Hand-over from the visit to our catalogue customers: technical colleges and small fabrication shops.

They want a six-axis arc-welding robot arm on its own floor stand, with wire feeder and torch. Students will program it; small shops will run it all shift. We expect 300 a year.

**What it must do**
- Carry 6 kg at the tool flange, torch included, with the centre of mass up to 80 mm ahead of the face and 80 mm off its axis.
- Reach 1,250 mm from the waist axis to the wrist centre, at shoulder height, without the arm being stretched straight.
- Turn every axis at 150°/s or faster, and the waist at least 140° each way.
- Return to a taught point within ±0.1 mm.

**Where it stands**
- The cell leaves 1,300 x 700 mm of concrete floor for the stand, cables and hoses apart.
- Arm, stand, feeder and torch together: 350 kg at most.
- Grinding dust, spatter and splashes; the arm is to meet IP54.

**What it must fit**
- Tool flange to ISO 9409-1-40-4-M6.
- Our existing cabinet: 200 V three-phase servo outputs and 24 V, through two size 16 B connectors.
- A 350 A air-cooled torch with 1.2 mm wire, a gas hose, and a welding cable with a 35-50 plug. Welding current must never find its way through the arm.

**What the teachers and service people asked for**
- After an emergency stop, a teacher must be able to free one axis at a time to release a trapped student, but never by a stray touch.
- Any motor must be changeable on site with the arm still bolted down.

We build robots in small series. This volume won't pay for hard tooling, and two fitters assemble each arm by hand.

## Design

**What the load does to each joint**

1. **Load cases.** The payload's centre lies 116 + 80 = 196 mm from the wrist centre and 80 mm off axis. That puts 6 × 9.81 × 0.212 = 12.5 N m on axis 5 and 4.7 N m on axis 6. The wrist's own 4 kg, about 60 mm out, adds 2.4 N m, so axes 4 and 5 need about 15 N m. For the big joints I take the arm level and straight, with estimated link masses of 16, 21, 9 and 4 kg:
   - Shoulder: 9.81 × (16×0.28 + 21×0.63 + 9×1.04 + 4×1.28 + 6×1.43) = about 400 N m.
   - Elbow: 9.81 × (21×0.07 + 9×0.48 + 4×0.72 + 6×0.87) = about 136 N m.

   The torch is counted twice, in the 4 kg and in the 6 kg.

2. **Link lengths.** The shoulder sits 190 mm ahead of the waist. The lower arm is 560 mm; the forearm is 635 mm with a 160 mm offset. Full reach is 190 + 560 + √(635² + 160²) = 1,405 mm. Links that just made 1,250 mm would weld with a straight elbow, where the arm can't move outward. Here the elbow is still bent about 59° at 1,250 mm.

**Where the six motors go**

3. **Waist.** A motor on the waist axis would block the straight way up for the harness. Instead it hangs in the base, 99 mm beside the axis, and drives a hollow cycloidal reducer through a 28:104 gear pair, 120.9:1 in all. The harness rises through a 42 mm sleeve on the axis.

4. **Shoulder and elbow.** A forked lower arm would need a second cheek just where the motors lie. So the arm is one-sided, bolted to two reducer outputs, and each motor sits on its axis on the far side.

5. **Wrist.** A 116 mm bend motor in line with its reducer would stand about 95 mm out past the side cover. Concentric shafts from the elbow would fill the hollow forearm and couple the axes. So the motor lies in the forearm, 190 mm back, and drives through a 5 mm pitch belt; its pull is 0.64 / 0.0191 = 34 N at rated torque. The flange motor sits inside the wrist housing.

6. **Torque and speed.** Rated torque is the lesser of motor output and reducer rating.

| Axis | Needs, N m | Rated / peak, N m | Speed | Motor |
|---|---|---|---|---|
| Waist | acceleration only | 450 / 1,200 | 175°/s | 1.5 kW |
| Shoulder | 400 | 412 / 1,029 | 175°/s | 1.5 kW |
| Elbow | 136 | 167 / 412 | 185°/s | 750 W |
| Roll | 15 | 36 / 96 | 330°/s | 200 W |
| Bend | 15 | 22 / 43 | 360°/s | 200 W |
| Flange | 4.7 | 11 / 33 | 600°/s | 100 W |

   The flange motor is the fastest: 100 rpm × 50 = 5,000 rpm, its limit. The shoulder brake holds 12 × 121 = 1,450 N m.

**Iron near the floor, aluminium beyond the shoulder**

7. **Materials.** Base and turntable are ductile iron: stiff, and their mass doesn't load the shoulder. Lower arm, elbow, forearm and wrist are A356 aluminium, heat-treated. An iron lower arm would weigh 2.6 times as much, and the shoulder has only about 12 N m of rated torque to spare.

8. **Lower arm.** It is a closed box about 100 x 74 mm at its waist, with 7 mm side walls. At a conduit slot its section modulus is about 60,000 mm³, so the whole shoulder peak gives 1,029,000 / 60,000 = 17 MPa. The far wall is doubled to 14 mm round the two service windows.

9. **Shoulder joint.** Eight M12 screws on a 94 mm circle, at 55 kN each, hold 8 × 55 × 0.15 × 0.047 = 3.1 kN m by friction. Bare screw heads would press on the aluminium at about 500 MPa. Hardened 24 mm washers bring that to 178 MPa.

**A stand that stays put**

10. **Plate and legs.** The plate is 1,150 x 630 x 25 mm on four legs. Full stretch along its length tilts it by about 0.3 mm at the wrist; 20 mm plate would double that, and 40 mm would break the mass limit. Sideways, the whole weight resists tipping over the legs' outer edges with about 293 × 9.81 × 0.265 = 762 N m, but a hard stop can put in 1,029 N m. So each leg has an M16 thread for a floor anchor, and all four must be anchored before the arm runs.

**Leads, welding current and a trapped student**

11. **Harness.** Clips or clamps hold it on each side of a joint, and the free length between takes the travel. The flange motor's leads lie in a two-turn coil in an acetal drum. A 61-pole connector at the elbow lets upper and lower harness part.

12. **Feeder.** On a separate stand it would need a longer torch cable, and wire feeds worse through that. It rides on the elbow, on four 20 mm insulating posts. An insulating disc and capped bushes do the same job at the torch. Folding alone would leave 6 mm slots at the tray's corners, so a 6 mm square bar is welded into each. The tray's rim is level all round, and a sponge rubber seal under the cover, 4 mm thick, is squeezed to 3 mm on it. A rubber plug closes the way to the current bolt, and silicone the gaps round hose, lead and wire inlet.

13. **Brake release.** Seven buttons lie sunk in a 6 mm guard at the base. Six free one axis each, but only while the seventh is held. They are fed from 24 V ahead of the stop contactors. A 24 V battery unit of 2 Ah comes with the arm, in a box beside the cabinet, and feeds them when the mains is off. The largest brake is fused at 0.8 A, so it can be held free for about 2 / 0.8 = 2.5 hours.

**How the pieces are made at 300 a year**

- Links, base, turntable and cast covers: sand castings, milled at their joints. Patterns suit this volume. Milling the lower arm from a 25 kg block would still leave no way to form its closed box. Castings need draft, 3 mm machining stock and core openings.
- Floor plate, flat covers, panel and feeder box: laser-cut, the box also folded, and its tray welded at the corners.
- Flanges, quill, sleeves, collar, fork cap and drum: turned.
- Gears: hobbed and hardened, then ground at their seats.
- Hatch and hood cap: milled from a block.
- Gaskets: die-cut.
- Bought: motors, reducers, bearings, seals, belt, connectors, feed drive, collision sensor and torch.

**Order of assembly**

1. Build plate, legs and caps. Bolt on the base with waist reducer and motor already in it.
2. Add the turntable, the shoulder drive and the lower arm.
3. Build the elbow on the bench with its two drives, and mount it.
4. Build forearm and wrist on the bench, with sealant on the machined wrist joints. Bolt the forearm on with eight M5 screws.
5. Thread the harness, clamp it, wire the panel and close the covers.
6. Add feeder, insulator, sensor and torch. Fill with grease, and set each axis to zero at its notches or pin holes.

For service, the flange motor comes out at the wrist. The waist motor is let down into an opening in the plate, with its cover off, and leaves through the connector box.

**Verdict on each target**

- 6 kg at the stated offset: to be tested. The shoulder is the thin one, about 400 against 412 N m rated, on estimated masses and without the cables or the elbow's stop; weigh the first arm. Before release the sum must be redone with both; above 412 N m the shoulder needs a larger reducer.
- Reach 1,250 mm with a bent elbow: met; 1,405 mm in all.
- Speed: met by gearing; the slowest axes are rated at 175°/s, which takes 175 / 6 × 121 = 3,529 rpm of the motors' 5,000.
- Waist travel: met, ±165°, with a buffered stop 2° beyond. Whether its pin and buffer can take the energy of the turning arm is still to be calculated before release.
- Stops on shoulder and elbow: missed. Only the waist has a mechanical stop; the controller limits the rest. If it fails, the arm can run on into the floor plate and tear its leads, so shoulder and elbow must get buffered stops too before release. Still to be worked out are a place for them clear of the conduits, buffers that take the energy of the moving arm, and their weight. The elbow's will add to the shoulder's load: it must stay well under 12 / (9.81 × 0.56) = 2.2 kg, as the cables aren't counted either. Within its travel the arm can still strike someone, so the cell must keep people out of its reach while it runs a program.
- Repeatability ±0.1 mm: to be tested.
- Floor space: met, about 1,150 x 636 mm including the panel connectors.
- Mass: to be tested. The estimate is 293 kg, but it takes the arm's 145 kg from a similar robot; weigh the first one.
- IP54: to be tested on the arm and on the feeder box. The box has no open slots: a 6 mm bar fills each 6 mm corner, and the cover squeezes its seal by 4 − 3 = 1 mm.
- Tool flange, torch and welding plug: met, with four M6 on a 40 mm circle, a 350 A air-cooled torch and a 400 A socket for the 35-50 plug.
- Cabinet connectors: two of size 16 B, as asked, with 40 and 72 poles. That the cabinet's poles and wiring match isn't shown; both connectors must be checked against its wiring plan before release.
- Current kept off the arm: insulated throughout; to be tested at voltage.
- Freeing one axis: met, from the cabinet's 24 V or, with the mains off, from the battery unit. A freed shoulder or elbow sinks under its own weight, at full stretch with 400 / 1.215 = about 330 N at the wrist. That is too much to hold above a student, so a telescopic jack prop for 2 kN comes with each arm. It is set under the arm before the brake is freed, also when either axis loses its brake in a motor change. For the shoulder it stands under the elbow and carries 400 / 0.56 = about 714 N. For the elbow it must stand under the forearm, near the wrist, where it carries 136 / 0.655 = about 208 N; under the elbow it would let the forearm drop.
- Motor changes: to be tested. A way out is provided for each, but the waist motor's is tight.
- No hard tooling: met; castings need only patterns, and sheet parts are laser-cut and folded.
- 300 a year: not shown; the two fitters' hours for each arm must first be added up.
- Running all shift: not shown. Motor heating and the life of reducers, belt and moving leads have to be worked out for a real welding cycle.

The model doesn't have the shoulder and elbow stops, the jack prop, the battery unit or the feeder box's silicone yet.

**Trade-off I accept.** The torch cable runs outside, so the controller must also keep it from winding up.

design.py (build123d, millimetres) builds the pieces and their assembly, and ends with product, the parts list, where each made piece names the folder of its shop programs. Its other words: bodies: what moves as one, the first standing still; joins: how the copies of a body hold; joints: a tree, each at 0 in the pose drawn; couples: gears, screws, belts and cables; cables: drawn only; order: each copy with the way it comes from, and how far; show: about six seconds of the product at work; stands: false if it is held, hung or bolted down; mounted: what a wall, door or bench holds; yearly: how many are made in a year; spec: the ratings, loads, sizes and flows of such a product; drives: what moves each axis; tools: tool points with their payload. Part 1 of 6:

FILE: design.py
"""Six-axis arc-welding robot, 6 kg, on its floor plate, with wire feeder and torch."""

import math
from functools import cache
from typing import NamedTuple

from build123d import *


# ======================================================================================
# Kinds of feature and of bought unit
# ======================================================================================
WAYS = {"+X": (1, 0, 0), "-X": (-1, 0, 0), "+Y": (0, 1, 0), "-Y": (0, -1, 0), "+Z": (0, 0, 1), "-Z": (0, 0, -1)}
PITCH = {3: 0.5, 4: 0.7, 5: 0.8, 6: 1, 8: 1.25, 10: 1.5, 12: 1.75, 16: 2, 24: 3}
CLEAR = {3: 3.4, 4: 4.5, 5: 5.5, 6: 6.6, 8: 9, 10: 11, 12: 13.5, 16: 18}
HEAD = {3: (5.5, 2.5), 4: (7, 3), 5: (8.5, 4), 6: (10, 5), 8: (13, 6), 10: (16, 8), 12: (18, 10), 16: (24, 14)}  # ISO 4762: head, key
WASHER = {4: (4.3, 9, 0.8), 10: (10.5, 20, 2), 12: (13, 24, 2.5), 16: (17, 30, 3)}  # ISO 7089
DRILL_POINT = 140
DRAFT = 1.5
CENTRE = [(0, 0)]


def face(way, x=0, y=0, z=0):
    """The plane through a point that looks along one of the axes."""
    return Plane((x, y, z), x_dir=(0, 1, 0) if way[1] == "X" else (1, 0, 0), z_dir=WAYS[way])


def polar(radius, angle):
    return radius * math.cos(math.radians(angle)), radius * math.sin(math.radians(angle))


def ring(circle, count, start=0):
    return [polar(circle / 2, start + 360 * k / count) for k in range(count)]


def grid(w, h):
    return [(-w / 2, -h / 2), (w / 2, -h / 2), (w / 2, h / 2), (-w / 2, h / 2)]


class Pocket(NamedTuple):
    """A milled face, recess or bore: w by h with corners r, rising by height from its floor."""

    name: str
    floor: Plane
    w: float
    h: float
    r: float
    height: float
    band: float = 0  # width of the metal inside the wall, where the middle is open already
    island: float = 0  # diameter of a spigot that is left standing
    lead: float = 0  # lead-in chamfer of the bore or spigot
    fit: bool = False

    def solids(self):
        r, top = self.w / 2, self.height
        if self.w == self.h == 2 * self.r:
            wall = [(r, 0), (r, top - self.lead), (r + self.lead, top)] if self.lead and not self.island else [(r, 0), (r, top)]
            inner = self.island / 2
            middle = [(inner - self.lead, top), (inner, top - self.lead)] if self.lead and self.island else [(inner, top)]
            return [self.floor * Solid.revolve(section([(inner, 0), *wall, *middle]), 360, Axis.Z)]
        return [Solid.extrude(chain(oblong(self.w, self.h, self.r), self.floor), self.floor.z_dir * top)]


def bore(name, floor, d, height, cored=0, **more):
    return Pocket(name, floor, d, d, d / 2, height, band=(d - cored) / 2 if cored else 0, **more)


def notch(plane, angle, start, end, depth):
    """A zero notch: a slot under the plane, along a radius from its origin."""
    return Pocket("zero notch", Plane(plane.location * Rot(0, 0, angle) * Pos((start + end) / 2, 0, -depth)), end - start, NOTCH_W, NOTCH_W / 2, depth)


def dowel_slot(plane, at, d, depth):
    """The seat of a dowel that only clocks a piece: a slot of its width that points at the pilot or dowel which centres it."""
    (u0, v0), (u, v) = at
    floor = Plane(plane.location * Pos(u, v, -depth) * Rot(0, 0, math.degrees(math.atan2(v - v0, u - u0))))
    return Pocket("dowel slot", floor, d + DOWEL_FLOAT, d, d / 2, depth)


class Rim(NamedTuple):
    """An open edge that the chamfer mill breaks, by the corner circles of its outline on a face; a straight one, by its two ends."""

    name: str
    face: Plane
    circles: list
    outside: bool = True
    span: tuple = ()  # the angles between which a round edge lies open, where not all of it does


class Holes(NamedTuple):
    """Like holes that go down from a face. A thread is drawn at its major diameter."""

    name: str
    face: Plane
    at: list
    d: float
    depth: float
    pitch: float = 0
    through: bool = True
    sink: tuple = None  # counterbore or spot face above the face: diameter, height
    reamed: bool = False

    @property
    def drill(self):
        return round(self.d - self.pitch + 0.024, 1) if self.pitch else self.d - 0.2 * self.reamed

    @property
    def drilled(self):
        """Depth of the drill's full diameter."""
        return self.depth + (0 if self.through else 2.5 * self.pitch + 0.5 * self.reamed)

    def places(self):
        return [self.face.location * Pos(x, y) for x, y in self.at]

    def solids(self):
        r, core = self.d / 2, self.drill / 2
        top = [(0, self.sink[1]), (self.sink[0] / 2, self.sink[1]), (self.sink[0] / 2, 0)] if self.sink else [(0, 0)]
        tip = self.drilled + core / math.tan(math.radians(DRILL_POINT / 2))
        end = [(0, -self.depth)] if self.through else [(core, -self.depth), (core, -self.drilled), (0, -tip)]
        hole = Solid.revolve(section(list(dict.fromkeys([*top, (r, 0), (r, -self.depth), *end]))), 360, Axis.Z)
        return [place * hole for place in self.places()]

    def threads(self):
        return [{"male": False, "d": self.d, "pitch": self.pitch, "from": list(p.position), "to": list((p * Pos(0, 0, -self.depth)).position)} for p in self.places()]


def tapped(name, plane, at, size, depth, through=False, pitch=0, **more):
    return Holes(name, plane, at, size, depth, pitch or PITCH[size], through, **more)


def clear(name, plane, at, size, depth, **more):
    return Holes(name, plane, at, CLEAR[size], depth, **more)


def reamed(name, plane, at, d, depth, through=False):
    return Holes(name, plane, at, d, depth, through=through, reamed=True)


class Motor(NamedTuple):
    """AC servo motor. Its flange face is z = 0; stator, brake and length are measured back from there."""

    square: float
    pilot: float
    pilot_height: float
    circle: float
    screw: int
    flange: float
    stator: float
    brake: float
    length: float
    shaft: float
    shaft_length: float
    key: tuple  # DIN 6885 key: width, height above the shaft, length
    end_screw: int
    socket: int  # thread of the power socket; 0 for flying leads
    grams: int

    @property
    def holes(self):
        return ring(self.circle, 4, 45)

    @property
    def key_top(self):
        return self.shaft / 2 + self.key[1]

    @property
    def keyway_to(self):
        return self.key_top + 0.3


class Reducer(NamedTuple):
    """Gear unit with its own output bearing. Its output face is z = 0; front, seat and length are measured back from there."""

    output: float
    body: float
    flange: float
    spigot: float
    front: float
    seat: float
    length: float
    bore: float
    case_at: list
    case_screw: int
    output_at: list
    output_screw: int
    output_depth: float
    grams: int


class Gear(NamedTuple):
    module: float
    teeth: int
    z0: float
    z1: float

    @property
    def tip(self):
        return self.module * (self.teeth + 2) / 2

    @property
    def backlash(self):
        return 0.06 * self.module


# ======================================================================================
# Sketches and bodies that the pieces are built from
# ======================================================================================
def bevelled(profile):
    """A profile of (radius, z) with each corner that has a third number chamfered by it."""
    points = []
    for k, (r, z, *size) in enumerate(profile):
        for other in (profile[k - 1], profile[(k + 1) % len(profile)]) if size else ():
            share = size[0] / math.dist((r, z), other[:2])
            points.append((r + (other[0] - r) * share, z + (other[1] - z) * share))
        points += [] if size else [(r, z)]
    return points


def section(profile):
    """Half section of a round piece about Z."""
    return Face(Wire.make_polygon([(r, 0, z) for r, z in bevelled(profile)]))


def band(inner, outer, z0, z1):
    return [(inner / 2, z0), (outer / 2, z0), (outer / 2, z1), (inner / 2, z1)]


def oblong(w, h, r, x=0, y=0):
    """The corner circles of a rounded rectangle or slot."""
    return list(dict.fromkeys((x + u, y + v, r) for u, v in grid(w - 2 * r, h - 2 * r)))


def corners(points, wall=0):
    """The corner circles of an anticlockwise polygon of (u, v, radius), moved in by wall."""
    circles = []
    for k, (u, v, r) in enumerate(points):
        here = Vector(u, v)
        come, go = (here - Vector(*points[k - 1][:2])).normalized(), (Vector(*points[(k + 1) % len(points)][:2]) - here).normalized()
        inward = Vector(-come.Y - go.Y, come.X + go.X) / (1 + come.dot(go))
        radius = (max(r - wall, 4) if wall else r) if come.cross(go).Z > 0 else -r - wall
        centre = here + inward * (radius + wall)
        circles.append((centre.X, centre.Y, radius))
    return circles


def tangents(circles):
    """Ends of the straight lines that join circles (u, v, radius) anticlockwise; a negative radius is a hollow curve."""
    lines = []
    for (u0, v0, r0), (u1, v1, r1) in zip(circles, circles[1:] + circles[:1]):
        out = math.atan2(v1 - v0, u1 - u0) - math.acos((r0 - r1) / math.hypot(u1 - u0, v1 - v0))
        lines.append(((u0 + r0 * math.cos(out), v0 + r0 * math.sin(out)), (u1 + r1 * math.cos(out), v1 + r1 * math.sin(out))))
    return lines


def chain(circles, plane=Plane.XY, wall=0):
    """The outline that runs smoothly round the circles, moved in by wall."""
    circles = [(u, v, r - wall) for u, v, r in circles]
    lines, edges = tangents(circles), []
    for (_, _, r), (a, b), (c, _) in zip(circles[1:] + circles[:1], lines, lines[1:] + lines[:1]):
        edges.append(Edge.make_line(a, b))
        if r:
            edges.append(Edge.make_tangent_arc(b, Vector(b) - Vector(a), c))
    return plane * Face(Wire(edges))


def drafted(outline, height, edge=0, draft=DRAFT):
    """A cast block that narrows away from its outline, with a round edge at the far end."""
    way = outline.normal_at()
    block = Solid.extrude_taper(outline if height > 0 else -outline, way * height, draft)
    far = block.faces().sort_by(Axis((0, 0, 0), way * height))[-1]
    return block.fillet(edge, far.edges()) if edge else block


def drawn_in(circles, height, wall=0, draft=DRAFT):
    """A cast outline, moved in by wall, at a height from its parting."""
    return [(u, v, r - wall - height * math.tan(math.radians(draft))) for u, v, r in circles]


def slab(circles, near, far, edges, parting=0, wall=0):
    """A cast body with a side outline (x, z), from y = near to y = far and drafted both ways from its parting."""
    outline = chain(circles, face("-Y", y=parting), wall)
    return drafted(outline, parting - near, edges[0]).fuse(drafted(outline, parting - far, edges[1]))


def block(circles, plane, height, wall=0):
    return Solid.extrude(chain(circles, plane, wall), plane.z_dir * height)


def barrel(profile, plane=Plane.XY):
    """A round cast body about the plane's normal, from a half section of (radius, height, corner radius)."""
    return plane * Solid.revolve(chain(corners([(*p, 0)[:3] for p in profile]), Plane.XZ), 360, Axis.Z)


def rod(d, plane, height):
    return Solid.make_cylinder(d / 2, height, plane)


def keyway(motor, z0, z1):
    """The room for a motor's key, on +X."""
    return Solid.make_box(motor.keyway_to, motor.key[0], z1 - z0, face("+Z", 0, -motor.key[0] / 2, z0))


def hollow_edges(body):
    """The sharp inside corners where the bodies of a casting meet."""
    sides, found = {}, []
    for side in body.faces():
        for edge in side.edges():
            sides.setdefault(edge, []).append(side)
    for edge, pair in sides.items():
        a, b = (side.normal_at(edge @ 0.5) for side in (pair[0], pair[-1]))
        if a.dot(b) < 0.97 and body.is_inside(edge @ 0.5 + (a - b).normalized() * 0.3):
            found.append(edge)
    return found


def machine(cuts):
    """Takes faces, bores and holes out of the piece that is being built."""
    for cut in cuts:
        add(cut.solids(), mode=Mode.SUBTRACT)


def tooth_gaps(gear):
    """What the hob takes from a blank: involute gaps of 20 degrees, with a tooth on +X."""
    pitch = gear.module * gear.teeth / 2
    base, root, out = pitch * math.cos(math.radians(20)), pitch - 1.25 * gear.module, gear.tip + 0.3
    involute = lambda r: math.sqrt(max(r / base, 1) ** 2 - 1) - math.acos(min(base / r, 1))
    half = lambda r: math.degrees((math.pi * gear.module / 2 + gear.backlash) / (2 * pitch) - involute(pitch) + involute(r))
    radii = [root + (out - root) * k / 5 for k in range(6)]
    left, right = ([Vector(*polar(r, side * half(r)), gear.z0 - 0.5) for r in radii] for side in (1, -1))
    gap = Face(Wire([Edge.make_spline(right), Edge.make_line(right[-1], left[-1]), Edge.make_spline(left[::-1]), Edge.make_line(left[0], right[0])]))
    solid = Solid.extrude(gap, (0, 0, gear.z1 - gear.z0 + 1))
    return [Rot(0, 0, 360 * (k + 0.5) / gear.teeth) * solid for k in range(gear.teeth)]


# ======================================================================================
# Axes
# ======================================================================================
PLATE_TOP = 150
SHOULDER_X, SHOULDER_Z = 190, 555  # axis 2 from axis 1 and from the mounting face
ARM_LENGTH = 560  # axis 2 to axis 3
ELBOW_OFFSET = 160  # axis 3 to axis 4
FOREARM_LENGTH = 635  # axis 3 to the wrist centre
FLANGE_X = 116  # wrist centre to the tool flange
POSE = {"waist": 22, "shoulder": -24.5, "elbow": 43.5, "roll": 0, "bend": 31, "flange": 0}  # zero: arm upright, forearm level
# Each axis by itself; the controller's zones keep the torch off plate and base, and its outside cable from winding up
TRAVEL = {"waist": (-165, 165), "shoulder": (-75, 135), "elbow": (-170, 83), "roll": (-180, 180), "bend": (-130, 130), "flange": (-360, 360)}

BASE = Pos(0, 0, PLATE_TOP)
TURNTABLE = BASE * Rot(0, 0, POSE["waist"])
ARM = TURNTABLE * Pos(SHOULDER_X, 0, SHOULDER_Z) * Rot(0, POSE["shoulder"], 0)
ELBOW = ARM * Pos(0, 0, ARM_LENGTH) * Rot(0, POSE["elbow"], 0) * Pos(0, 0, ELBOW_OFFSET)  # on axis 4; the forearm shares it
WRIST = ELBOW * Pos(FOREARM_LENGTH, 0, 0) * Rot(0, POSE["bend"], 0)  # at the wrist centre; the torch shares it

STOCK = 3  # machining stock on castings
BLEND, SMALL_BLEND = 6, 4  # radii where their outer bodies meet; the edges of the cores are sharp
PLAY = 0.04  # a made spigot is this much under its H7 bore
TIGHT = 0.02  # a bearing's seat is this much under its outer ring
LEAD = 0.5  # lead-in chamfer
EDGE_BREAK = 0.4  # on cut edges that a hand meets
DOWEL_FLOAT = 1  # a dowel's slot is this much longer than wide
GASKET, GASKET_GAP, SPACER_D = 4, 2.6, 8  # sponge rubber on cast faces: free, and squeezed down to the spacers round its screws
FLAT_SEAL, SEAL_GAP = 1, 0.8  # sheet rubber between machined faces: free and squeezed
CORD, CORD_GAP, CORD_ROOM, FACE_GROOVE = 2, 1.6, 2.7, 3  # O-ring cord, and its groove
WINDOW_CORNER = 10
GREASE, GREASE_SEAT = 10, 16  # M10 x 1 grease plugs, and their spot face
GREASE_WAY = 9
# At its zero each axis has two notches in line, for a gauge blade (axis 5: two holes, for a pin)
NOTCH_W, NOTCH_DEPTH, ZERO_PIN = 5, 4, 4
SMALL_DOWEL, ROLL_DOWEL = (4, 12), (5, 14)  # half in each piece
# Cushioned clips (bore, band, screw) and clamps on a foot (bore, band, screw, height of the bore) hold the harness on each side of a joint
BASE_CLIP, HOOD_CLIP, LEAD_CLIP, SOCKET_CLIP, WELDING_CLIP = (25, 15, 6), (22, 15, 6), (9, 12, 4), (12, 12, 4), (16, 15, 6)
LEAD_CLAMP, CLIP_WALL, CLIP_TAB = (14, 12, 5, 31), 2.5, 2
BASE_EARTH, LINK_EARTH, EARTH_SEAT = (6.4, 12, 1.6), (5.3, 10, 1), 14  # ring terminals, and the spot face that is left bare under a link's

# ======================================================================================
# Bought drive units
# ======================================================================================
MAIN_MOTOR = Motor(130, 110, 6, 145, 8, 12, 100, 135, 163, 22, 55, (8, 3, 40), 6, 23, 8000)  # 1.5 kW, axes 1 and 2
ELBOW_MOTOR = Motor(80, 70, 3, 90, 6, 8, 88, 124, 149, 19, 35, (6, 2.5, 20), 5, 23, 3100)  # 750 W, axis 3
WRIST_MOTOR = Motor(60, 50, 3, 70, 4, 6.5, 66, 94, 116, 11, 30, (4, 1.5, 20), 0, 16, 1300)  # 200 W, axes 4 and 5
FLANGE_MOTOR = Motor(40, 30, 2.5, 46, 3, 5, 62, 88, 108, 8, 25, (3, 1.2, 18), 0, 0, 680)  # 100 W, axis 6
LEAD_OUTLET, LEAD_OUTLET_Z, LEAD_SPACING = (15, 12, 5.5), -39, 3.5  # on the flange motor's side: its flying leads leave rearward
ENCODER_SOCKET, SOCKET_HEIGHT, SOCKET_BODY, PLUG_REACH = 12, 8, 18, 22

WAIST_SCREWS_AT = [polar(62.5, side + step) for side in (0, 180) for step in (-45, -15, 15, 45)]
WAIST_UNIT = Reducer(142, 182, 222, 182, 26, 48, 68, 78, ring(204, 8, 22.5), 10, WAIST_SCREWS_AT, 10, 20, 14600)  # RV-50C
SHOULDER_UNIT = Reducer(136, 160, 190, 160, 28, 52, 76, 27, ring(175, 16, 11.25), 8, ring(94, 8, 22.5), 12, 22, 9300)  # RV-40E
ELBOW_UNIT = Reducer(104, 122, 145, 122, 25, 45, 65, 23, ring(134, 16, 11.25), 6, ring(68, 6, 45), 10, 20, 4700)  # RV-20E
ROLL_UNIT = Reducer(78, 93, 110, 90, 23, 40, 48, 29, ring(102, 12, 15), 4, ring(66, 8, 22.5), 5, 11, 1500)  # size 25, hollow
BEND_UNIT = Reducer(42, 56, 72, 48, 14, 24, 30, 0, ring(64, 8, 22.5), 3, ring(30, 6), 4, 8, 520)  # size 17
FLANGE_UNIT = BEND_UNIT._replace(output_at=ring(33, 8, 22.5), output_screw=3)
WAIST_RATIO, MAIN_RATIO, ROLL_RATIO, BEND_RATIO, FLANGE_RATIO = 32.54, 121, 50, 80, 50
GREASE_AT = {"shoulder": [polar(32, 90)], "elbow": [polar(34, 135)], "waist": [polar(60, 90)]}  # passages through the output flanges
OUTPUT_DOWEL_AT = {"shoulder": [polar(47, 270)], "elbow": [polar(34, 315)], "waist": [polar(60, 270)], "roll": [polar(33, 90)], "bend": [polar(15, 90)], "flange": [polar(16.5, 270)]}
BORE_RING, WAIST_RING, GREASE_RING = 32, 82, 12  # O-rings round the output flanges' bores and grease passages

# ======================================================================================
# Floor plate
# ======================================================================================
PLATE_W, PLATE_L, PLATE_T, PLATE_CORNER = 630, 1150, 25, 5
LEG_AT, LEG_D, LEG_THREAD = grid(490, 910), 40, 24
LEG_HEIGHT = PLATE_TOP - PLATE_T
CAP_D, CAP_T, CAP_SHANK = 76, 15, 55
ANCHOR_THREAD = 16  # takes a floor anchor
LEG = [(0, 0), (LEG_D / 2, 0, 1), (LEG_D / 2, LEG_HEIGHT, 1), (0, LEG_HEIGHT)]
LEG_CUTS = [tapped("cap thread", face("+Z", z=LEG_HEIGHT), CENTRE, LEG_THREAD, 38), tapped("anchor thread", face("-Z"), CENTRE, ANCHOR_THREAD, 32)]
TOMMY_HOLE = Holes("tommy bar", face("+Y", y=LEG_D / 2, z=62), CENTRE, 12, 28, through=False)
SPANNER_HOLE = Holes("pin spanner", face("+Y", y=CAP_D / 2, z=7), CENTRE, 6, 8, through=False)  # DIN 1810 B
LEG_CAP = [(0, -CAP_SHANK), (LEG_THREAD / 2, -CAP_SHANK, 2), (LEG_THREAD / 2, 0), (CAP_D / 2, 0, 0.5), (CAP_D / 2, CAP_T, 2), (0, CAP_T)]
CAP_THREAD_LENGTH = 40
FOOT_BOLTS_AT = grid(300, 300)
FOOT_DOWELS_AT = [(168, -118), (168, 118)]
DOWEL = 10
PIT_X, PIT, PIT_COVER, PIT_AT = -120, (210, 160), (250, 200, 3), grid(230, 180)  # the waist motor is let down into this opening, and leaves by the connector box
PIT_FACE = face("-Z", PIT_X)
PLATE_CLAMPS = Holes("clamping", PIT_FACE, PIT_AT, 5, PLATE_T)  # the pit cover's tap holes run right through, under the base, and hold the plate on the router
FOOT_THREADS = tapped("foot bolts", face("+Z", z=PLATE_T), FOOT_BOLTS_AT, 16, PLATE_T, through=True)
PLATE_CUTS = [
    PLATE_CLAMPS,
    tapped("pit cover", PIT_FACE, PIT_AT, 6, 12),
    FOOT_THREADS,
    Holes("dowels", face("+Z", z=PLATE_T), FOOT_DOWELS_AT, DOWEL, 15, through=False, reamed=True),
]
PLATE_LEG_HOLES = Holes("legs", face("+Z", z=PLATE_T), LEG_AT, 27, PLATE_T)
PLATE_RIMS = [
    *(Rim("outline", plane, oblong(PLATE_W, PLATE_L, PLATE_CORNER)) for plane in (face("+Z", z=PLATE_T), face("-Z"))),
    *(Rim("foot bolt hole", face("-Z"), [(u, v, FOOT_THREADS.d / 2)], outside=False) for u, v in FOOT_BOLTS_AT),
]

# ======================================================================================
# Base and axis 1
# ======================================================================================
FOOT, FOOT_T, FOOT_CORNER = 370, 20, 22
BASE_R, BASE_TOP_R, DECK_Z, BASE_WALL = 180, 175, 255, 8
BOX_X, BOX_W, BOX_Z = -283, 210, 218  # connector box
BOX_WINDOW, BOX_WINDOW_Z = (164, 165), 108
WAIST_PINION, WAIST_GEAR = Gear(1.5, 28, 35, 55), Gear(1.5, 104, 0, 18)
WAIST_MOTOR_X = -WAIST_GEAR.module * (WAIST_GEAR.teeth + WAIST_PINION.teeth) / 2
WAIST_MOTOR_Z, GEAR_FLOOR_Z, WAIST_GEAR_Z = 174, 200, 210
WAIST_Z = DECK_Z + WAIST_UNIT.seat  # output face
WAIST_INPUT_D, WAIST_INPUT_BORE, WAIST_INPUT_AT = 76, 52, ring(64, 6)
SLEEVE_D, SLEEVE_BORE, SLEEVE_FLANGE, SLEEVE_AT = 48, 42, 72, ring(62, 4, 45)
WAIST_SEAL = (SLEEVE_D, 62, 8)  # DIN 3760
GEAR_BEARING, CENTRE_BEARING = (80, 100, 10), (60, 78, 10)  # 6816 in the base and 6812 in the reducer carry the centre gear
GEAR_BEARING_Z = WAIST_GEAR_Z - 1 - GEAR_BEARING[2]
GEAR_BOSS_Z, SEAL_Z = WAIST_GEAR_Z - 2, GEAR_BEARING_Z - 2
# Stop of axis 1: a cast dog under the turntable meets a buffered pin 2 degrees past either limit
STOP_R, STOP_D, STOP_DEPTH, STOP_HEIGHT, BUFFER_D, DOG = 149, 25, 36, 13, 42, (52, 24)
STOP_PIN = [(0, -STOP_DEPTH), (STOP_D / 2 + 0.025, -STOP_DEPTH, 1), (STOP_D / 2 + 0.025, STOP_HEIGHT, 1), (0, STOP_HEIGHT)]
WAIST_MOTOR_FACE = face("-Z", WAIST_MOTOR_X, 0, WAIST_MOTOR_Z)
PANEL_FACE = face("-X", BOX_X, 0, BOX_WINDOW_Z)
PANEL_W, PANEL_H, PANEL_T, PANEL_CORNER = 198, 192, 4, 8
PANEL_SCREWS_AT = [(u, v) for u in (-90, 90) for v in (-80, 0, 80)]
FOOT_BOLT_HOLES = clear("foot bolts", face("+Z", z=FOOT_T - 2), FOOT_BOLTS_AT, 16, FOOT_T - 2, sink=(32, 3))
FOOT_JACKS = tapped("jacking threads", face("+Z", z=FOOT_T), grid(240, 340), 8, FOOT_T + STOCK, through=True)  # they also hold the casting on the mill, and take the eye bolts that lift the arm
DECK_CLAMPS = tapped("clamping threads", face("+Z", z=DECK_Z), [polar(STOP_R, angle) for angle in (-120, -50, 50, 120)], 8, 12, through=True)  # hold the casting on the mill, then are plugged
BASE_EARTH_HOLE = tapped("earth", face("-Z", 20, 62, 178), CENTRE, 6, 12, sink=(24, 3))  # under the gear room
BASE_CLIP_HOLE = tapped("harness clip", face("-X", -186, -28, 181), CENTRE, 6, 12)  # in a lug under the box's roof: it looks out of the window
DRAIN_FACE = face("+Y", y=BASE_TOP_R + 1.5, z=GEAR_FLOOR_Z + 5)  # in the far wall, for a taper plug
PANEL_SCREW_HOLES = tapped("panel screws", PANEL_FACE, PANEL_SCREWS_AT, 5, 12, through=True)


def motor_seat(motor, plane, depth, face_ring=0):
    """Pilot bore, O-ring groove and threads for a motor's flange. A short pilot has its O-ring in the face."""
    if face_ring:
        groove, mouth = bore("O-ring groove", plane.offset(-CORD_GAP), face_ring + 2 * CORD, CORD_GAP, island=face_ring + 2 * (CORD - FACE_GROOVE)), 0
    else:
        groove, mouth = bore("O-ring groove", plane.offset(-CORD_ROOM), motor.pilot + 2 * CORD_GAP, CORD_ROOM, cored=motor.pilot - 8), CORD_ROOM
    return [
        groove,
        bore("motor pilot", plane.offset(-depth), motor.pilot, depth - mouth, cored=motor.pilot - 8, fit=True),
        tapped("motor screws", plane, motor.holes, motor.screw, motor.screw + 8),
    ]


def grease_port(plane, at, length, seat=STOCK, through=True):
    """Seat and thread of a grease plug, and the way that is drilled on from it."""
    return [tapped("grease plug", plane, at, GREASE, 12, through=True, pitch=1, sink=(GREASE_SEAT, seat) if seat else None), Holes("grease way", plane, at, GREASE_WAY, length, through=through)]


WAIST_DRAIN = grease_port(DRAIN_FACE, CENTRE, 96, seat=0)
BASE_CUTS = [
    Pocket("mounting face", face("-Z", x=-50), 490, 390, 25, STOCK),
    reamed("dowel", face("-Z"), FOOT_DOWELS_AT[:1], DOWEL, 12),
    dowel_slot(face("-Z"), FOOT_DOWELS_AT, DOWEL, 12),
    Pocket("motor face", WAIST_MOTOR_FACE, 148, 148, 10, STOCK, band=42),
    *motor_seat(MAIN_MOTOR, WAIST_MOTOR_FACE, 9),
    bore("deck", face("+Z", z=DECK_Z), 370, STOCK, cored=170),
    bore("reducer pilot", face("+Z", z=DECK_Z - 23), WAIST_UNIT.spigot, 23, cored=170, lead=1, fit=True),
    bore("bearing boss", face("+Z", z=GEAR_BOSS_Z), GEAR_BEARING[1] + 24, STOCK, cored=84),
    bore("bearing seat", face("+Z", z=GEAR_BEARING_Z), GEAR_BEARING[1] - TIGHT, GEAR_BOSS_Z - GEAR_BEARING_Z, cored=80, lead=LEAD, fit=True),
    bore("bearing relief", face("+Z", z=SEAL_Z), GEAR_BEARING[1] - 8, GEAR_FLOOR_Z - SEAL_Z, cored=50),
    bore("seal seat", face("+Z", z=SEAL_Z - WAIST_SEAL[2]), WAIST_SEAL[1], WAIST_SEAL[2], cored=50, lead=LEAD, fit=True),
    tapped("reducer screws", face("+Z", z=DECK_Z), WAIST_UNIT.case_at, WAIST_UNIT.case_screw, 21),
    bore("stop pin seat", face("+Z", -STOP_R, 0, DECK_Z - STOP_DEPTH), STOP_D, STOP_DEPTH, lead=LEAD, fit=True),
    notch(face("+Z", z=DECK_Z), 90, BASE_TOP_R - 11, BASE_TOP_R + 5, NOTCH_DEPTH),
    DECK_CLAMPS,
    BASE_EARTH_HOLE,
    FOOT_BOLT_HOLES,
]
BASE_JIG = [FOOT_JACKS, PANEL_SCREW_HOLES, BASE_CLIP_HOLE, *WAIST_DRAIN]

# Connector panel, seen from outside, with the board and the battery behind it
SOCKET_V = {"Power": 58, "Signal": 3}
SOCKET_CUTOUT, SOCKET_AT = (82, 35), grid(103, 32)  # heavy-duty connector, size 16 B
BOARD_W, BOARD_H, BOARD_T, BOARD_V, BOARD_GAP = 150, 52, 1.6, -51, 12
SWITCH_H, BUTTON_PLAY = 5, 1  # the switch on the board, and the free travel of its plunger
BOARD_AT = [(u, v) for u in (-70.5, 0, 70.5) for v in (-21.5, 21.5)]
BOARD_PLUGS = {"brake loom": (-35, -18), "encoder backup": (14, -19), "battery": (58, -19)}
BUTTON_V = 10
BUTTON_AT, BUTTON_D, STANDOFF_D = [(-60 + 20 * k, BUTTON_V) for k in range(7)], 13, 4.2  # one for each brake, and the one that enables them
GUARD, GUARD_WELL, GUARD_AT = (166, 28, 6), 17, [(-76, 0), (76, 0)]  # each button lies sunk in a well of its own
BATTERY_U, BATTERY_V, BATTERY_AT = 66, 28, [(0, -38), (0, 38)]
PANEL_TOP = face("+Z", z=PANEL_T)
PANEL_HOLES = [
    clear("panel screws", PANEL_TOP, PANEL_SCREWS_AT, 5, PANEL_T),
    clear("battery", PANEL_TOP, [(BATTERY_U + u, BATTERY_V + v) for u, v in BATTERY_AT], 4, PANEL_T),
    Holes("brake buttons", PANEL_TOP, [(u, BOARD_V + v) for u, v in BUTTON_AT], BUTTON_D, PANEL_T),
]
PANEL_THREADS = [
    tapped("sockets", PANEL_TOP, [(u, v + centre) for centre in SOCKET_V.values() for u, v in SOCKET_AT], 4, PANEL_T, through=True),
    tapped("guard", PANEL_TOP, [(u, BOARD_V + BUTTON_V) for u, _ in GUARD_AT], 4, PANEL_T, through=True),
    Holes("standoffs", PANEL_TOP, [(u, BOARD_V + v) for u, v in BOARD_AT], STANDOFF_D, PANEL_T),
]
GUARD_TOP = face("+Z", z=GUARD[2])
GUARD_HOLES = [Holes("wells", GUARD_TOP, [(u, 0) for u, _ in BUTTON_AT], GUARD_WELL, GUARD[2]), clear("screws", GUARD_TOP, GUARD_AT, 4, GUARD[2])]

# Gears and sleeve of axis 1
WAIST_PINION_HUB = 37
WAIST_PINION_BLANK = [(11, 10, LEAD), (WAIST_PINION_HUB / 2, 10, LEAD), (WAIST_PINION_HUB / 2, WAIST_PINION.z0), (WAIST_PINION.tip, WAIST_PINION.z0, LEAD), (WAIST_PINION.tip, WAIST_PINION.z1, LEAD), (11, WAIST_PINION.z1, LEAD)]
WAIST_PINION_CUTS = [tapped("set screw", face("+Y", y=WAIST_PINION_HUB / 2, z=21), CENTRE, 6, 9, through=True)]
GEAR_JOURNAL_R, GEAR_JOURNAL_Z = GEAR_BEARING[0] / 2 + 0.005, GEAR_BEARING_Z - WAIST_GEAR_Z
WAIST_GEAR_BLANK = [
    (WAIST_INPUT_BORE / 2, 0, LEAD), (37, 0), (37, GEAR_JOURNAL_Z, 0.3), (GEAR_JOURNAL_R, GEAR_JOURNAL_Z, LEAD), (GEAR_JOURNAL_R, -1), (43, -1), (43, 0), (WAIST_GEAR.tip, 0, LEAD),
    (WAIST_GEAR.tip, WAIST_GEAR.z1, LEAD), (44, WAIST_GEAR.z1), (44, WAIST_GEAR.z1 + 4, LEAD), (WAIST_INPUT_D / 2, WAIST_GEAR.z1 + 4, LEAD), (WAIST_INPUT_D / 2, WAIST_GEAR.z1), (WAIST_INPUT_BORE / 2, WAIST_GEAR.z1, LEAD),
]
WAIST_GEAR_HOLES = clear("gear screws", face("-Z"), WAIST_INPUT_AT, 5, WAIST_GEAR.z1)
PAD_Z = WAIST_Z + 18  # the turntable's bolting pad
SLEEVE_Z, SLEEVE_DOWN, SLEEVE_UP, SLEEVE_R = WAIST_Z + CORD_GAP, 127, 21, (SLEEVE_D - PLAY) / 2
WAIST_SLEEVE = [(SLEEVE_BORE / 2, -SLEEVE_DOWN, 1), (SLEEVE_R, -SLEEVE_DOWN, 1), (SLEEVE_R, -5), (SLEEVE_FLANGE / 2, -5, LEAD), (SLEEVE_FLANGE / 2, 0, LEAD), (SLEEVE_R, 0), (SLEEVE_R, SLEEVE_UP, 1), (SLEEVE_BORE / 2, SLEEVE_UP, 1)]
WAIST_SLEEVE_HOLES = clear("sleeve screws", face("+Z"), SLEEVE_AT, 4, 5)

# ======================================================================================
# Turntable and axis 2
# ======================================================================================
DISC_R, DISC_Z, HOOD_WALL = 184, 258, 7
DISC = [(0, DISC_Z - STOCK - 3), (DISC_R, DISC_Z - STOCK), (DISC_R, 278, 6), (138, 288, 12), (124, 311, 10), (0, PAD_Z + 4)]
DISC_ROOM = [(0, 240), (173, 240), (173, 270, 4), (131, 279, 16), (116, 301, 4), (84, 301, 1.5), (82, 296, 1.5), (0, 296)]
HOOD_HALF, HOOD_TOP = 82, 497
HOOD_SLOPE, HOOD_REAR = ((-116, 393.4), (0, HOOD_TOP)), -198
HOOD = [(HOOD_REAR, 266, 6), (144, 266, 0), (144, 400, 30), (96, HOOD_TOP, 14), (*HOOD_SLOPE[1], 14), (*HOOD_SLOPE[0], 12), (HOOD_REAR, HOOD_SLOPE[0][1], 16)]
DRUM_R, DRUM_NEAR, DRUM_FAR = 104, -85, 42
LUG_X, LUG_W, LUG_TOP, LUG_NEAR, LUG_FAR = 166, 32, 688, -16, 24  # the grease boss on the drum
PEDESTAL = [(70, 276, 12), (146, 276, 12), (252, 338, -86), (SHOULDER_X, SHOULDER_Z, DRUM_R)]
SPUR_Y = -152  # the wedge that the harness leaves by
SPUR = [(-96, 268, 0), (96, 268, 0), (96, 300, 12), (60, 332, 10), (60, 412, 14), (-96, 332, 16)]
OUTPUT_Y = -93  # output faces of axes 2 and 3
SHOULDER_OUTPUT = face("-Y", SHOULDER_X, OUTPUT_Y, SHOULDER_Z)
SHOULDER_MOTOR_FACE = face("+Y", SHOULDER_X, DRUM_FAR, SHOULDER_Z)
CONDUIT_D, CONDUIT_THREAD, LEAD_THREAD = 28, 32, 25
CONDUIT_FACE = face("+X", 56, -118, 366)
SHOULDER_LEAD_FACE = face("+Y", 60, HOOD_HALF - 1, 405)
SLOPE_ANGLE = math.degrees(math.atan2(HOOD_SLOPE[1][1] - HOOD_SLOPE[0][1], HOOD_SLOPE[1][0] - HOOD_SLOPE[0][0]))
HATCH_FACE = Plane(Pos(-62, 0, 441.6) * Rot(0, -SLOPE_ANGLE, 0) * Pos(0, 0, -2.5))
HATCH, HATCH_WINDOW, HATCH_AT = (128, 140, 16), (96, 112), grid(96, 124)
HOOD_CAP_FACE = face("+Z", 46, 0, HOOD_TOP - 2.5)
HOOD_CAP, HOOD_CAP_WINDOW, HOOD_CAP_AT = (64, 140, 42), (50, 112), grid(36, 124)
LID_CORNER, LID_WALL = 12, 4


def reducer_seat(unit, output, depth):
    """Recess, pilot bore and threads for a cycloidal reducer's case."""
    seat = output.offset(-unit.seat)
    return [
        bore("reducer recess", seat, unit.flange + 2, unit.seat - 7, cored=unit.spigot - 8),
        bore("reducer pilot", seat.offset(-depth), unit.spigot, depth, cored=unit.spigot - 8, lead=1, fit=True),
        tapped("reducer screws", seat, unit.case_at, unit.case_screw, 2 * unit.case_screw + 2),
    ]


def output_joint(axis, plane, bore_ring):
    """Recesses for the O-rings, and the dowel's slot, in the face that lies on a cycloidal reducer's output."""
    (u, v), = GREASE_AT[axis]
    return [
        bore("bore O-ring", plane.offset(-CORD_GAP), bore_ring + 2 * CORD, CORD_GAP),
        bore("grease O-ring", Plane(plane.location * Pos(u, -v, -CORD_GAP)), GREASE_RING + 2 * CORD, CORD_GAP),
        *(dowel_slot(plane, [*CENTRE, (u, -v)], DOWEL, 12) for u, v in OUTPUT_DOWEL_AT[axis]),
    ]


WAIST_OUTPUT = face("-Z", z=WAIST_Z)
WAIST_OUTPUT_HOLES = clear("reducer output screws", face("+Z", z=PAD_Z), WAIST_SCREWS_AT, 10, PAD_Z - WAIST_Z, sink=(18, 5))
TURNTABLE_JACKS = tapped("jacking threads", WAIST_OUTPUT, grid(60, 100), 8, 23, through=True)  # outside the O-rings; they also hold the casting on the mill
FILLER_Y, FILLER_Z = 124, WAIST_Z + 11  # a boss on the disc, behind the hood
WAIST_FILLER = grease_port(face("+Y", y=FILLER_Y, z=FILLER_Z), CENTRE, FILLER_Y - GREASE_AT["waist"][0][1] + 2, seat=7, through=False)
HOOD_CLIP_HOLE = tapped("harness clip", Plane(Pos(3, -50, 341) * Rot(0, -SLOPE_ANGLE, 0)), CENTRE, 6, 12)  # it looks out of the hatch
SHOULDER_FILLER = grease_port(face("+Z", LUG_X, 4, LUG_TOP - 1.5), CENTRE, 48)
TURNTABLE_CUTS = [
    bore("rim", face("-Z", z=DISC_Z), 390, 6, cored=240),
    notch(face("-Z", z=DISC_Z), -90, DISC_R - 16, DISC_R + 4, NOTCH_DEPTH),
    bore("pad", face("-Z", z=WAIST_Z - 4), 166, STOCK, cored=130),
    bore("output pilot", WAIST_OUTPUT, WAIST_UNIT.output, 4, cored=40, lead=LEAD, fit=True),
    *output_joint("waist", WAIST_OUTPUT, WAIST_RING),
    Holes("grease riser", WAIST_OUTPUT, [(u, -v) for u, v in GREASE_AT["waist"]], 7, FILLER_Z - WAIST_Z, through=False),
    bore("sleeve O-ring", face("-Z", z=SLEEVE_Z + CORD_ROOM), SLEEVE_D + 2 * CORD_GAP, CORD_ROOM, cored=40, lead=0.3),
    bore("sleeve bore", face("-Z", z=PAD_Z + 6), SLEEVE_D, PAD_Z + 6 - SLEEVE_Z - CORD_ROOM, cored=40, fit=True),
    tapped("sleeve screws", face("-Z", z=SLEEVE_Z), SLEEVE_AT, 4, 9),
    TURNTABLE_JACKS,
    WAIST_OUTPUT_HOLES,
    *WAIST_FILLER,
    *reducer_seat(SHOULDER_UNIT, SHOULDER_OUTPUT, 27),
    notch(face("-Y", SHOULDER_X, DRUM_NEAR, SHOULDER_Z), -90, DRUM_R - 11, DRUM_R + 4, NOTCH_DEPTH),
    bore("motor face", SHOULDER_MOTOR_FACE, 180, STOCK, cored=100),
    *motor_seat(MAIN_MOTOR, SHOULDER_MOTOR_FACE, 24),
    tapped("lead gland", SHOULDER_LEAD_FACE, CENTRE, LEAD_THREAD, 8, through=True, pitch=1.5, sink=(34, 2)),
    tapped("conduit gland", CONDUIT_FACE, CENTRE, CONDUIT_THREAD, 10, through=True, pitch=1.5, sink=(42, 4)),
    tapped("cap screws", HOOD_CAP_FACE, HOOD_CAP_AT, 5, 10),
    *SHOULDER_FILLER,
]
TURNTABLE_JIG = [tapped("hatch screws", HATCH_FACE, HATCH_AT, 5, 10), HOOD_CLIP_HOLE]


def lid_cuts(lid, window, at):
    w, h, height = lid
    return [
        Pocket("hollow", face("-Z", z=height - LID_WALL), *window, WINDOW_CORNER, height - LID_WALL),
        clear("screws", face("+Z", z=height - 6), at, 5, height - 6, sink=(9.5, 6)),
    ]


HATCH_CUTS, HOOD_CAP_CUTS = lid_cuts(HATCH, HATCH_WINDOW, HATCH_AT), lid_cuts(HOOD_CAP, HOOD_CAP_WINDOW, HOOD_CAP_AT)

# ======================================================================================
# Lower arm
# ======================================================================================
ARM_NEAR, ARM_FAR, ARM_PARTING, ARM_WALL = -165, -89, -113, 7
SHOULDER_HUB_R, ELBOW_HUB_R = 87, 66
ARM_SIDE = [(214, 137, -160), (250, 462, -200)]  # the hollow curves of the waist
ARM_OUTLINE = [(0, 0, SHOULDER_HUB_R), *ARM_SIDE, (0, ARM_LENGTH, ELBOW_HUB_R), *((-x, z, r) for x, z, r in ARM_SIDE[::-1])]
ARM_SCOOP, ARM_SCOOP_DEPTH = [(0, 10, 62), (0, 128, 29)], 5  # the pear-shaped hollow above the shoulder hub
WEB_Y, HUB_COVER_Y, HUB_COVER_T = -111, -154, 3
HUBS = {"shoulder": (0, SHOULDER_UNIT, 142, 118, ring(130, 4, 45)), "elbow": (ARM_LENGTH, ELBOW_UNIT, 108, 90, ring(98, 3, 80))}  # z, reducer, cover recess, well, cover screws
SLOT_W, SLOT_L, SLOT_Z = 38, 64, (122, 412)  # where the conduit goes in and comes out
SLOT_FACE_Y, GROMMET_SEAT = ARM_NEAR + ARM_SCOOP_DEPTH + 1.5, (SLOT_W + 8, SLOT_L + 8, SLOT_W / 2 + 4)


def hub_cuts(hub):
    z, unit, recess, well, cover_at = HUBS[hub]
    output, rim = face("+Y", 0, OUTPUT_Y, z), ELBOW_HUB_R if z else SHOULDER_HUB_R
    return [
        bore("inner face", face("+Y", 0, ARM_FAR, z), unit.output + 46, STOCK, cored=unit.output - 10),
        bore("output pilot", output, unit.output, ARM_FAR - OUTPUT_Y + STOCK, fit=True),
        bore("cover recess", face("-Y", 0, HUB_COVER_Y, z), recess, HUB_COVER_Y - ARM_NEAR, cored=well - 6),
        clear("output screws", face("-Y", 0, WEB_Y, z), unit.output_at, unit.output_screw, OUTPUT_Y - WEB_Y, sink=(WASHER[unit.output_screw][1] + 1, WEB_Y - HUB_COVER_Y)),
        tapped("grease plug", face("-Y", 0, WEB_Y, z), GREASE_AT[hub], GREASE, OUTPUT_Y - WEB_Y, through=True, pitch=1, sink=(GREASE_SEAT, WEB_Y - HUB_COVER_Y)),
        tapped("cover screws", face("-Y", 0, HUB_COVER_Y, z), cover_at, 4, 10),
        *output_joint(hub, output, BORE_RING),
        notch(face("+Y", 0, ARM_FAR, z), -90 if z else 90, rim - 8, rim + 5, 10),
    ]


HUB_CUTS = {hub: hub_cuts(hub) for hub in HUBS}
ARM_CUTS = [
    *HUB_CUTS["shoulder"],
    *HUB_CUTS["elbow"],
    *(Pocket("grommet seat", face("-Y", 0, SLOT_FACE_Y, z), *GROMMET_SEAT, SLOT_FACE_Y - ARM_NEAR, band=10) for z in SLOT_Z),
    *(Pocket("conduit slot", face("-Y", 0, SLOT_FACE_Y + 10, z), SLOT_W, SLOT_L, SLOT_W / 2, 10, band=6) for z in SLOT_Z),
]
ARM_RIMS = [
    *(Rim("cover recess", face("-Y", 0, ARM_NEAR, z), [(0, 0, recess / 2)], outside=False) for z, _, recess, _, _ in HUBS.values()),
    *(Rim("grommet seat", face("-Y", 0, ARM_NEAR, z), oblong(*GROMMET_SEAT), outside=False) for z in SLOT_Z),
]
ARM_BACK = face("+Y", y=ARM_FAR - 2)
ARM_CLAMPS = tapped("clamping threads", ARM_BACK, [(0, -z - step) for z in SLOT_Z for step in (-12, 12)], 8, ARM_WALL, through=True)  # hold the casting on the mill, then are plugged
ELBOW_COVER_PORT = 18  # over the grease plug
# The conduits of axes 2 and 3 each end in a sealing sleeve, in a split clamp (DIN 3015, group 4) on two bosses of the near wall.
# A window in the far wall lies over each clamp and an earth screw, and one cover closes both
CONDUIT_CLAMP, CLAMP_BORE, CLAMP_SCREWS_AT, CONDUIT_CLAMP_Z = (59, 30, 21), 32, [(-20, 0), (20, 0)], (204, 330)  # one half
ARM_SEATS, ARM_BOSS_D = face("+Y", y=-146), 16
CONDUIT_CLAMP_HOLES = tapped("conduit clamps", ARM_SEATS, [(u, -z) for z in CONDUIT_CLAMP_Z for u, _ in CLAMP_SCREWS_AT], 6, 12, sink=(ARM_BOSS_D + 2, STOCK))
ARM_EARTH_HOLES = tapped("earth", ARM_SEATS, [(22, -298), (-22, -236)], 5, 11, sink=(ARM_BOSS_D + 2, STOCK))
ARM_WINDOW, ARM_WINDOWS_AT = (66, 68, 15), [(0, -52), (0, 52)]
ARM_FRAME_T, ARM_FRAME_L, ARM_FRAME_TAPER = 14, 200, 4  # round the windows the far wall is doubled inward to carry the arm's torsion, and runs out at 1 in 4
ARM_COVER, ARM_COVER_AT = (82, 208, 3), [(u, v) for u in (-28, 28) for v in (-95, 0, 95)]
ARM_COVER_FACE = Plane(ARM_BACK.location * Pos(0, -sum(CONDUIT_CLAMP_Z) / 2))
ARM_COVER_HOLES = tapped("cover screws", ARM_COVER_FACE, ARM_COVER_AT, 4, 9)

# ======================================================================================
# Elbow and axes 3 and 4
# ======================================================================================
ELBOW_WALL = 6.5
TAIL_X, TAIL_Z, TAIL_R, TAIL_MOUTH = -55, 16, 70, 61  # the round tail, and the joint with its cover
TAIL_SPIGOT, TAIL_AT = 132, [(-57, 0), (57, 0)]
CHEST_HALF = 78
CHEST = [(40, -70, 16), (160, -70, 16), (160, 70, 16), (40, 70, 16)]
NOSE_R, NOSE_X, NOSE_BORE = 73, 211, 124
ROLL_SEAL = (110, 130, 12)
KNUCKLE_R, KNUCKLE_NEAR, KNUCKLE_FAR = 82, -85, 10
THROAT_NEAR = -62
THROAT = [(0, -ELBOW_OFFSET, 76), (107, -144, -30), (138, -54, 20), (-28, -14, 20)]
RAIL_X, RAIL_Z, FEEDER_AT = (68, 136), 70, grid(68, 80)  # the feeder's seats
RAIL_W, RAIL_HALF = 26, 54
POST_FLATS, POST_H, POST_STUD = 20, 20, 10  # the feeder stands on four insulating posts, and touches the arm nowhere
CREST = [(16, 60, 4), (166, 60, 4), (150, 84, 8), (16, 84, 4)]  # the rib under the feeder, from the tail to the nose
FEEDER_SEAT = face("+Z", sum(RAIL_X) / 2, 0, RAIL_Z)
FEEDER_POST_HOLES = tapped("feeder posts", FEEDER_SEAT, FEEDER_AT, 6, POST_STUD + 2)
ELBOW_OUTPUT = face("-Y", 0, OUTPUT_Y, -ELBOW_OFFSET)
ELBOW_MOTOR_FACE = face("+Y", 0, KNUCKLE_FAR, -ELBOW_OFFSET)
ROLL_X = 197  # output face of axis 4
ROLL_OUTPUT = face("+X", ROLL_X)
ROLL_PINION, ROLL_GEAR = Gear(1, 28, 136, 150), Gear(1, 45, 0, 12)
ROLL_MOTOR_FACE = face("-X", -8, 0, ROLL_GEAR.module * (ROLL_GEAR.teeth + ROLL_PINION.teeth) / 2)
ROLL_INPUT_D, ROLL_INPUT_LENGTH, ROLL_INPUT_AT = 38, 56, ring(33.5, 6)
QUILL_COLLAR, QUILL_COLLAR_T, QUILL_D, QUILL_LENGTH = 56, 8, 38, 125
QUILL_CRUSH = 0.04  # the collar stands this proud of its seat, so that the motor's screws clamp it
QUILL_BEARING, QUILL_SEAL, QUILL_RING = (20, 32, 7), (19, 27, 6), 34  # 6804, a shaft seal behind it, and the O-ring on the quill's end
# The roll gears have a grease room of their own, which the quill and the sleeve enter through seals
GEAR_CASE_X, GEAR_ROOM_X, CHEST_FRONT_X, GEAR_CASE_WALL = 107, 125, 141, 7
GEAR_ROOM = [(0, 0, ROLL_GEAR.tip + 3.5), (0, ROLL_MOTOR_FACE.origin.Z, ROLL_PINION.tip + 4)]
ROLL_SLEEVE_SEAL = (25, 32, 6)  # DIN 3760
QUILL_END = ROLL_MOTOR_FACE.offset(-QUILL_LENGTH - CORD_GAP)
ROLL_PORTS = grease_port(face("+Y", 134, CHEST_HALF - 1), [(0, -ROLL_MOTOR_FACE.origin.Z), (0, 14)], 62)  # filler and drain, on the far side
CHEST_INNER = CHEST_HALF - ELBOW_WALL - 2
ELBOW_CLAMP_HOLE = clear("lead clamp", face("+Y", 68, CHEST_HALF, -8), CENTRE, LEAD_CLAMP[2], CHEST_HALF - CHEST_INNER)
ELBOW_MOTOR_RING = 74
SIDE_FACE = face("-Y", 106, 2 - CHEST_HALF, -6)

SIDE_PLATE, SIDE_WINDOW, SIDE_AT = (84, 104, 5), (54, 76), grid(70, 90)
FITTING_AT, FITTING_SCREWS_AT, FEED_SOCKET_AT = (2, -18), grid(36, 36), (-10, 26)
HARNESS_THREAD, HARNESS_FLAT, HARNESS_PLAY = 32, 15, 0.2  # the harness parts under the fitting, at a socket in a D-shaped hole
ELBOW_LEAD_FACE = face("+Y", 85, CHEST_HALF - 1, -32)
WELDING_CLIP_HOLE = tapped("welding cable clip", face("+Y", 84, CHEST_HALF, 50), CENTRE, WELDING_CLIP[2], CHEST_HALF - CHEST_INNER, through=True)
ELBOW_GREASE_HOLE = tapped("grease plug", face("-Z", 0, -18, -ELBOW_OFFSET - KNUCKLE_R + 2), CENTRE, GREASE, 24, through=True, pitch=1, sink=(GREASE_SEAT, 5))
CORE_PLUG_HOLE = tapped("core plug", face("-Y", 105, THROAT_NEAR + 1, -88), CENTRE, GREASE, ELBOW_WALL + 2, through=True, pitch=1, sink=(GREASE_SEAT, STOCK))  # closes the throat under the side plate
ELBOW_CUTS = [
    bore("nose face", face("+X", NOSE_X), 160, 6, cored=120),
    bore("nose bore", ROLL_OUTPUT.offset(-ROLL_UNIT.seat), NOSE_BORE, NOSE_X - ROLL_X + ROLL_UNIT.seat, cored=82),
    bore("roll seal seat", face("+X", NOSE_X - ROLL_SEAL[2]), ROLL_SEAL[1], ROLL_SEAL[2], cored=NOSE_BORE - 2, lead=1, fit=True),
    notch(face("+X", NOSE_X), 0, NOSE_R - 5, NOSE_R + 5, NOTCH_DEPTH),
    bore("roll unit pilot", ROLL_OUTPUT.offset(-ROLL_UNIT.length - 1), ROLL_UNIT.spigot, ROLL_UNIT.length + 1 - ROLL_UNIT.seat, cored=82, lead=1, fit=True),
    tapped("roll unit screws", ROLL_OUTPUT.offset(-ROLL_UNIT.seat), ROLL_UNIT.case_at, ROLL_UNIT.case_screw, 11),
    bore("sleeve seal seat", face("+X", GEAR_ROOM_X - ROLL_SLEEVE_SEAL[2]), ROLL_SLEEVE_SEAL[1], ROLL_SLEEVE_SEAL[2], lead=LEAD, fit=True),
    Holes("sleeve way", face("+X", GEAR_ROOM_X - ROLL_SLEEVE_SEAL[2]), CENTRE, ROLL_SLEEVE_SEAL[0] + 2, GEAR_ROOM_X - ROLL_SLEEVE_SEAL[2] - GEAR_CASE_X),
    bore("quill end seat", QUILL_END, QUILL_D, QUILL_END.origin.X - GEAR_CASE_X, fit=True),
    Holes("pinion way", QUILL_END, CENTRE, 2 * ROLL_PINION.tip + 2, GEAR_ROOM_X - QUILL_END.origin.X),
    *ROLL_PORTS,
    ELBOW_CLAMP_HOLE,
    WELDING_CLIP_HOLE,
    bore("tail face", face("-X", TAIL_X - 3, 0, TAIL_Z), 170, 5, cored=94),
    bore("tail spigot", face("-X", TAIL_X, 0, TAIL_Z), 170, 3, island=TAIL_SPIGOT - 0.1, lead=LEAD),
    tapped("cover screws", face("-X", TAIL_X - 3, 0, TAIL_Z), TAIL_AT, 5, 14),
    Pocket("roll motor face", ROLL_MOTOR_FACE, 63, 63, 10, STOCK, band=14),
    bore("quill seat", ROLL_MOTOR_FACE.offset(QUILL_CRUSH - QUILL_COLLAR_T), QUILL_COLLAR, QUILL_COLLAR_T - QUILL_CRUSH, cored=42, lead=LEAD, fit=True),
    tapped("roll motor screws", ROLL_MOTOR_FACE, WRIST_MOTOR.holes, WRIST_MOTOR.screw, 11),
    *reducer_seat(ELBOW_UNIT, ELBOW_OUTPUT, 23),
    notch(face("-Y", 0, KNUCKLE_NEAR, -ELBOW_OFFSET), 90, KNUCKLE_R - 12, KNUCKLE_R + 4, NOTCH_DEPTH),
    Pocket("side plate face", SIDE_FACE, SIDE_PLATE[0] + 4, SIDE_PLATE[1] + 4, 10, 2, band=20),
    tapped("side plate screws", SIDE_FACE, SIDE_AT, 5, 10),
    bore("motor face", ELBOW_MOTOR_FACE, 116, STOCK, cored=60),
    *motor_seat(ELBOW_MOTOR, ELBOW_MOTOR_FACE, 22, ELBOW_MOTOR_RING),
    tapped("lead gland", ELBOW_LEAD_FACE, CENTRE, LEAD_THREAD, 8, through=True, pitch=1.5, sink=(34, 2)),
    *(Pocket("feeder seats", Plane(FEEDER_SEAT.location * Pos(0, side * 42)), 104, 34, 10, STOCK + 1) for side in (-1, 1)),
    FEEDER_POST_HOLES,
    ELBOW_GREASE_HOLE,
    CORE_PLUG_HOLE,
]
ELBOW_RIMS = [
    Rim("nose face", face("+X", NOSE_X), [(0, 0, NOSE_R)]),
    Rim("tail face", face("-X", TAIL_X, 0, TAIL_Z), [(0, 0, TAIL_R)], span=(141, 78)),  # the rest runs on into the throat
    Rim("grease plug's seat", ELBOW_GREASE_HOLE.face.offset(3), [(0, 0, GREASE_SEAT / 2)], outside=False),
    *(Rim("feeder seat", face("+Z", x, side * RAIL_HALF, RAIL_Z), [(end * RAIL_W / 2, 0, 0) for end in (side, -side)]) for x in RAIL_X for side in (-1, 1)),
]

TAIL_COVER = [(0, -STOCK), (TAIL_R + 0.3, -STOCK), (68, 38, 160), (53, 95, 9), (0, 96)]
TAIL_COVER_ROOM = [(0, -STOCK), (TAIL_MOUTH, -STOCK), (TAIL_MOUTH, 7, 3), (63.2, 12, 3), (62.3, 37, 150), (49, 90, 6), (0, 91)]
TAIL_SEAT = 42
TAIL_COVER_HOLES = clear("screws", face("+Z", z=TAIL_SEAT), TAIL_AT, 5, TAIL_SEAT - 3, sink=(11, 3))
TAIL_COVER_CUTS = [
    bore("joint face", face("-Z"), 156, STOCK, cored=90),
    bore("register", face("-Z", z=3 + SEAL_GAP), TAIL_SPIGOT, 3 + SEAL_GAP, cored=90, lead=LEAD),
    TAIL_COVER_HOLES,
]
SIDE_TOP = face("+Z", z=SIDE_PLATE[2])
SIDE_PLATE_HOLES = clear("screws", SIDE_TOP, SIDE_AT, 5, SIDE_PLATE[2])
SIDE_PLATE_THREADS = [
    tapped("fitting", SIDE_TOP, [(FITTING_AT[0] + u, FITTING_AT[1] + v) for u, v in FITTING_SCREWS_AT], 4, SIDE_PLATE[2], through=True),
    tapped("feeder socket", SIDE_TOP, [FEED_SOCKET_AT], 16, SIDE_PLATE[2], through=True, pitch=1.5),
]

# Drive of axis 4, measured from the motor's face or from the output face
QUILL_SEAT_Z, ROLL_SET_Z, QUILL_R = QUILL_LENGTH - 8, 22, (QUILL_D - PLAY) / 2
QUILL_SEAL_Z = QUILL_SEAT_Z - 1 - QUILL_SEAL[2]
QUILL = [
    (WRIST_MOTOR.pilot / 2, 0, 0.3), ((QUILL_COLLAR - PLAY) / 2, 0, 0.3), ((QUILL_COLLAR - PLAY) / 2, QUILL_COLLAR_T, LEAD), (QUILL_R, QUILL_COLLAR_T), (QUILL_R, QUILL_LENGTH, LEAD),
    ((QUILL_BEARING[1] - TIGHT) / 2, QUILL_LENGTH, LEAD), ((QUILL_BEARING[1] - TIGHT) / 2, QUILL_SEAT_Z), (QUILL_SEAL[1] / 2, QUILL_SEAT_Z, LEAD), (QUILL_SEAL[1] / 2, QUILL_SEAL_Z), (12, QUILL_SEAL_Z), (12, 3.5), (WRIST_MOTOR.pilot / 2, 3.5),
]
QUILL_CUTS = [Holes("key access", face("+Y", y=QUILL_D / 2, z=ROLL_SET_Z), CENTRE, 8, 8)]
ROLL_SHAFT_D, ROLL_JOURNAL_R, ROLL_SHOULDER_Z = QUILL_SEAL[0], QUILL_BEARING[0] / 2 + 0.005, QUILL_SEAT_Z + QUILL_BEARING[2]
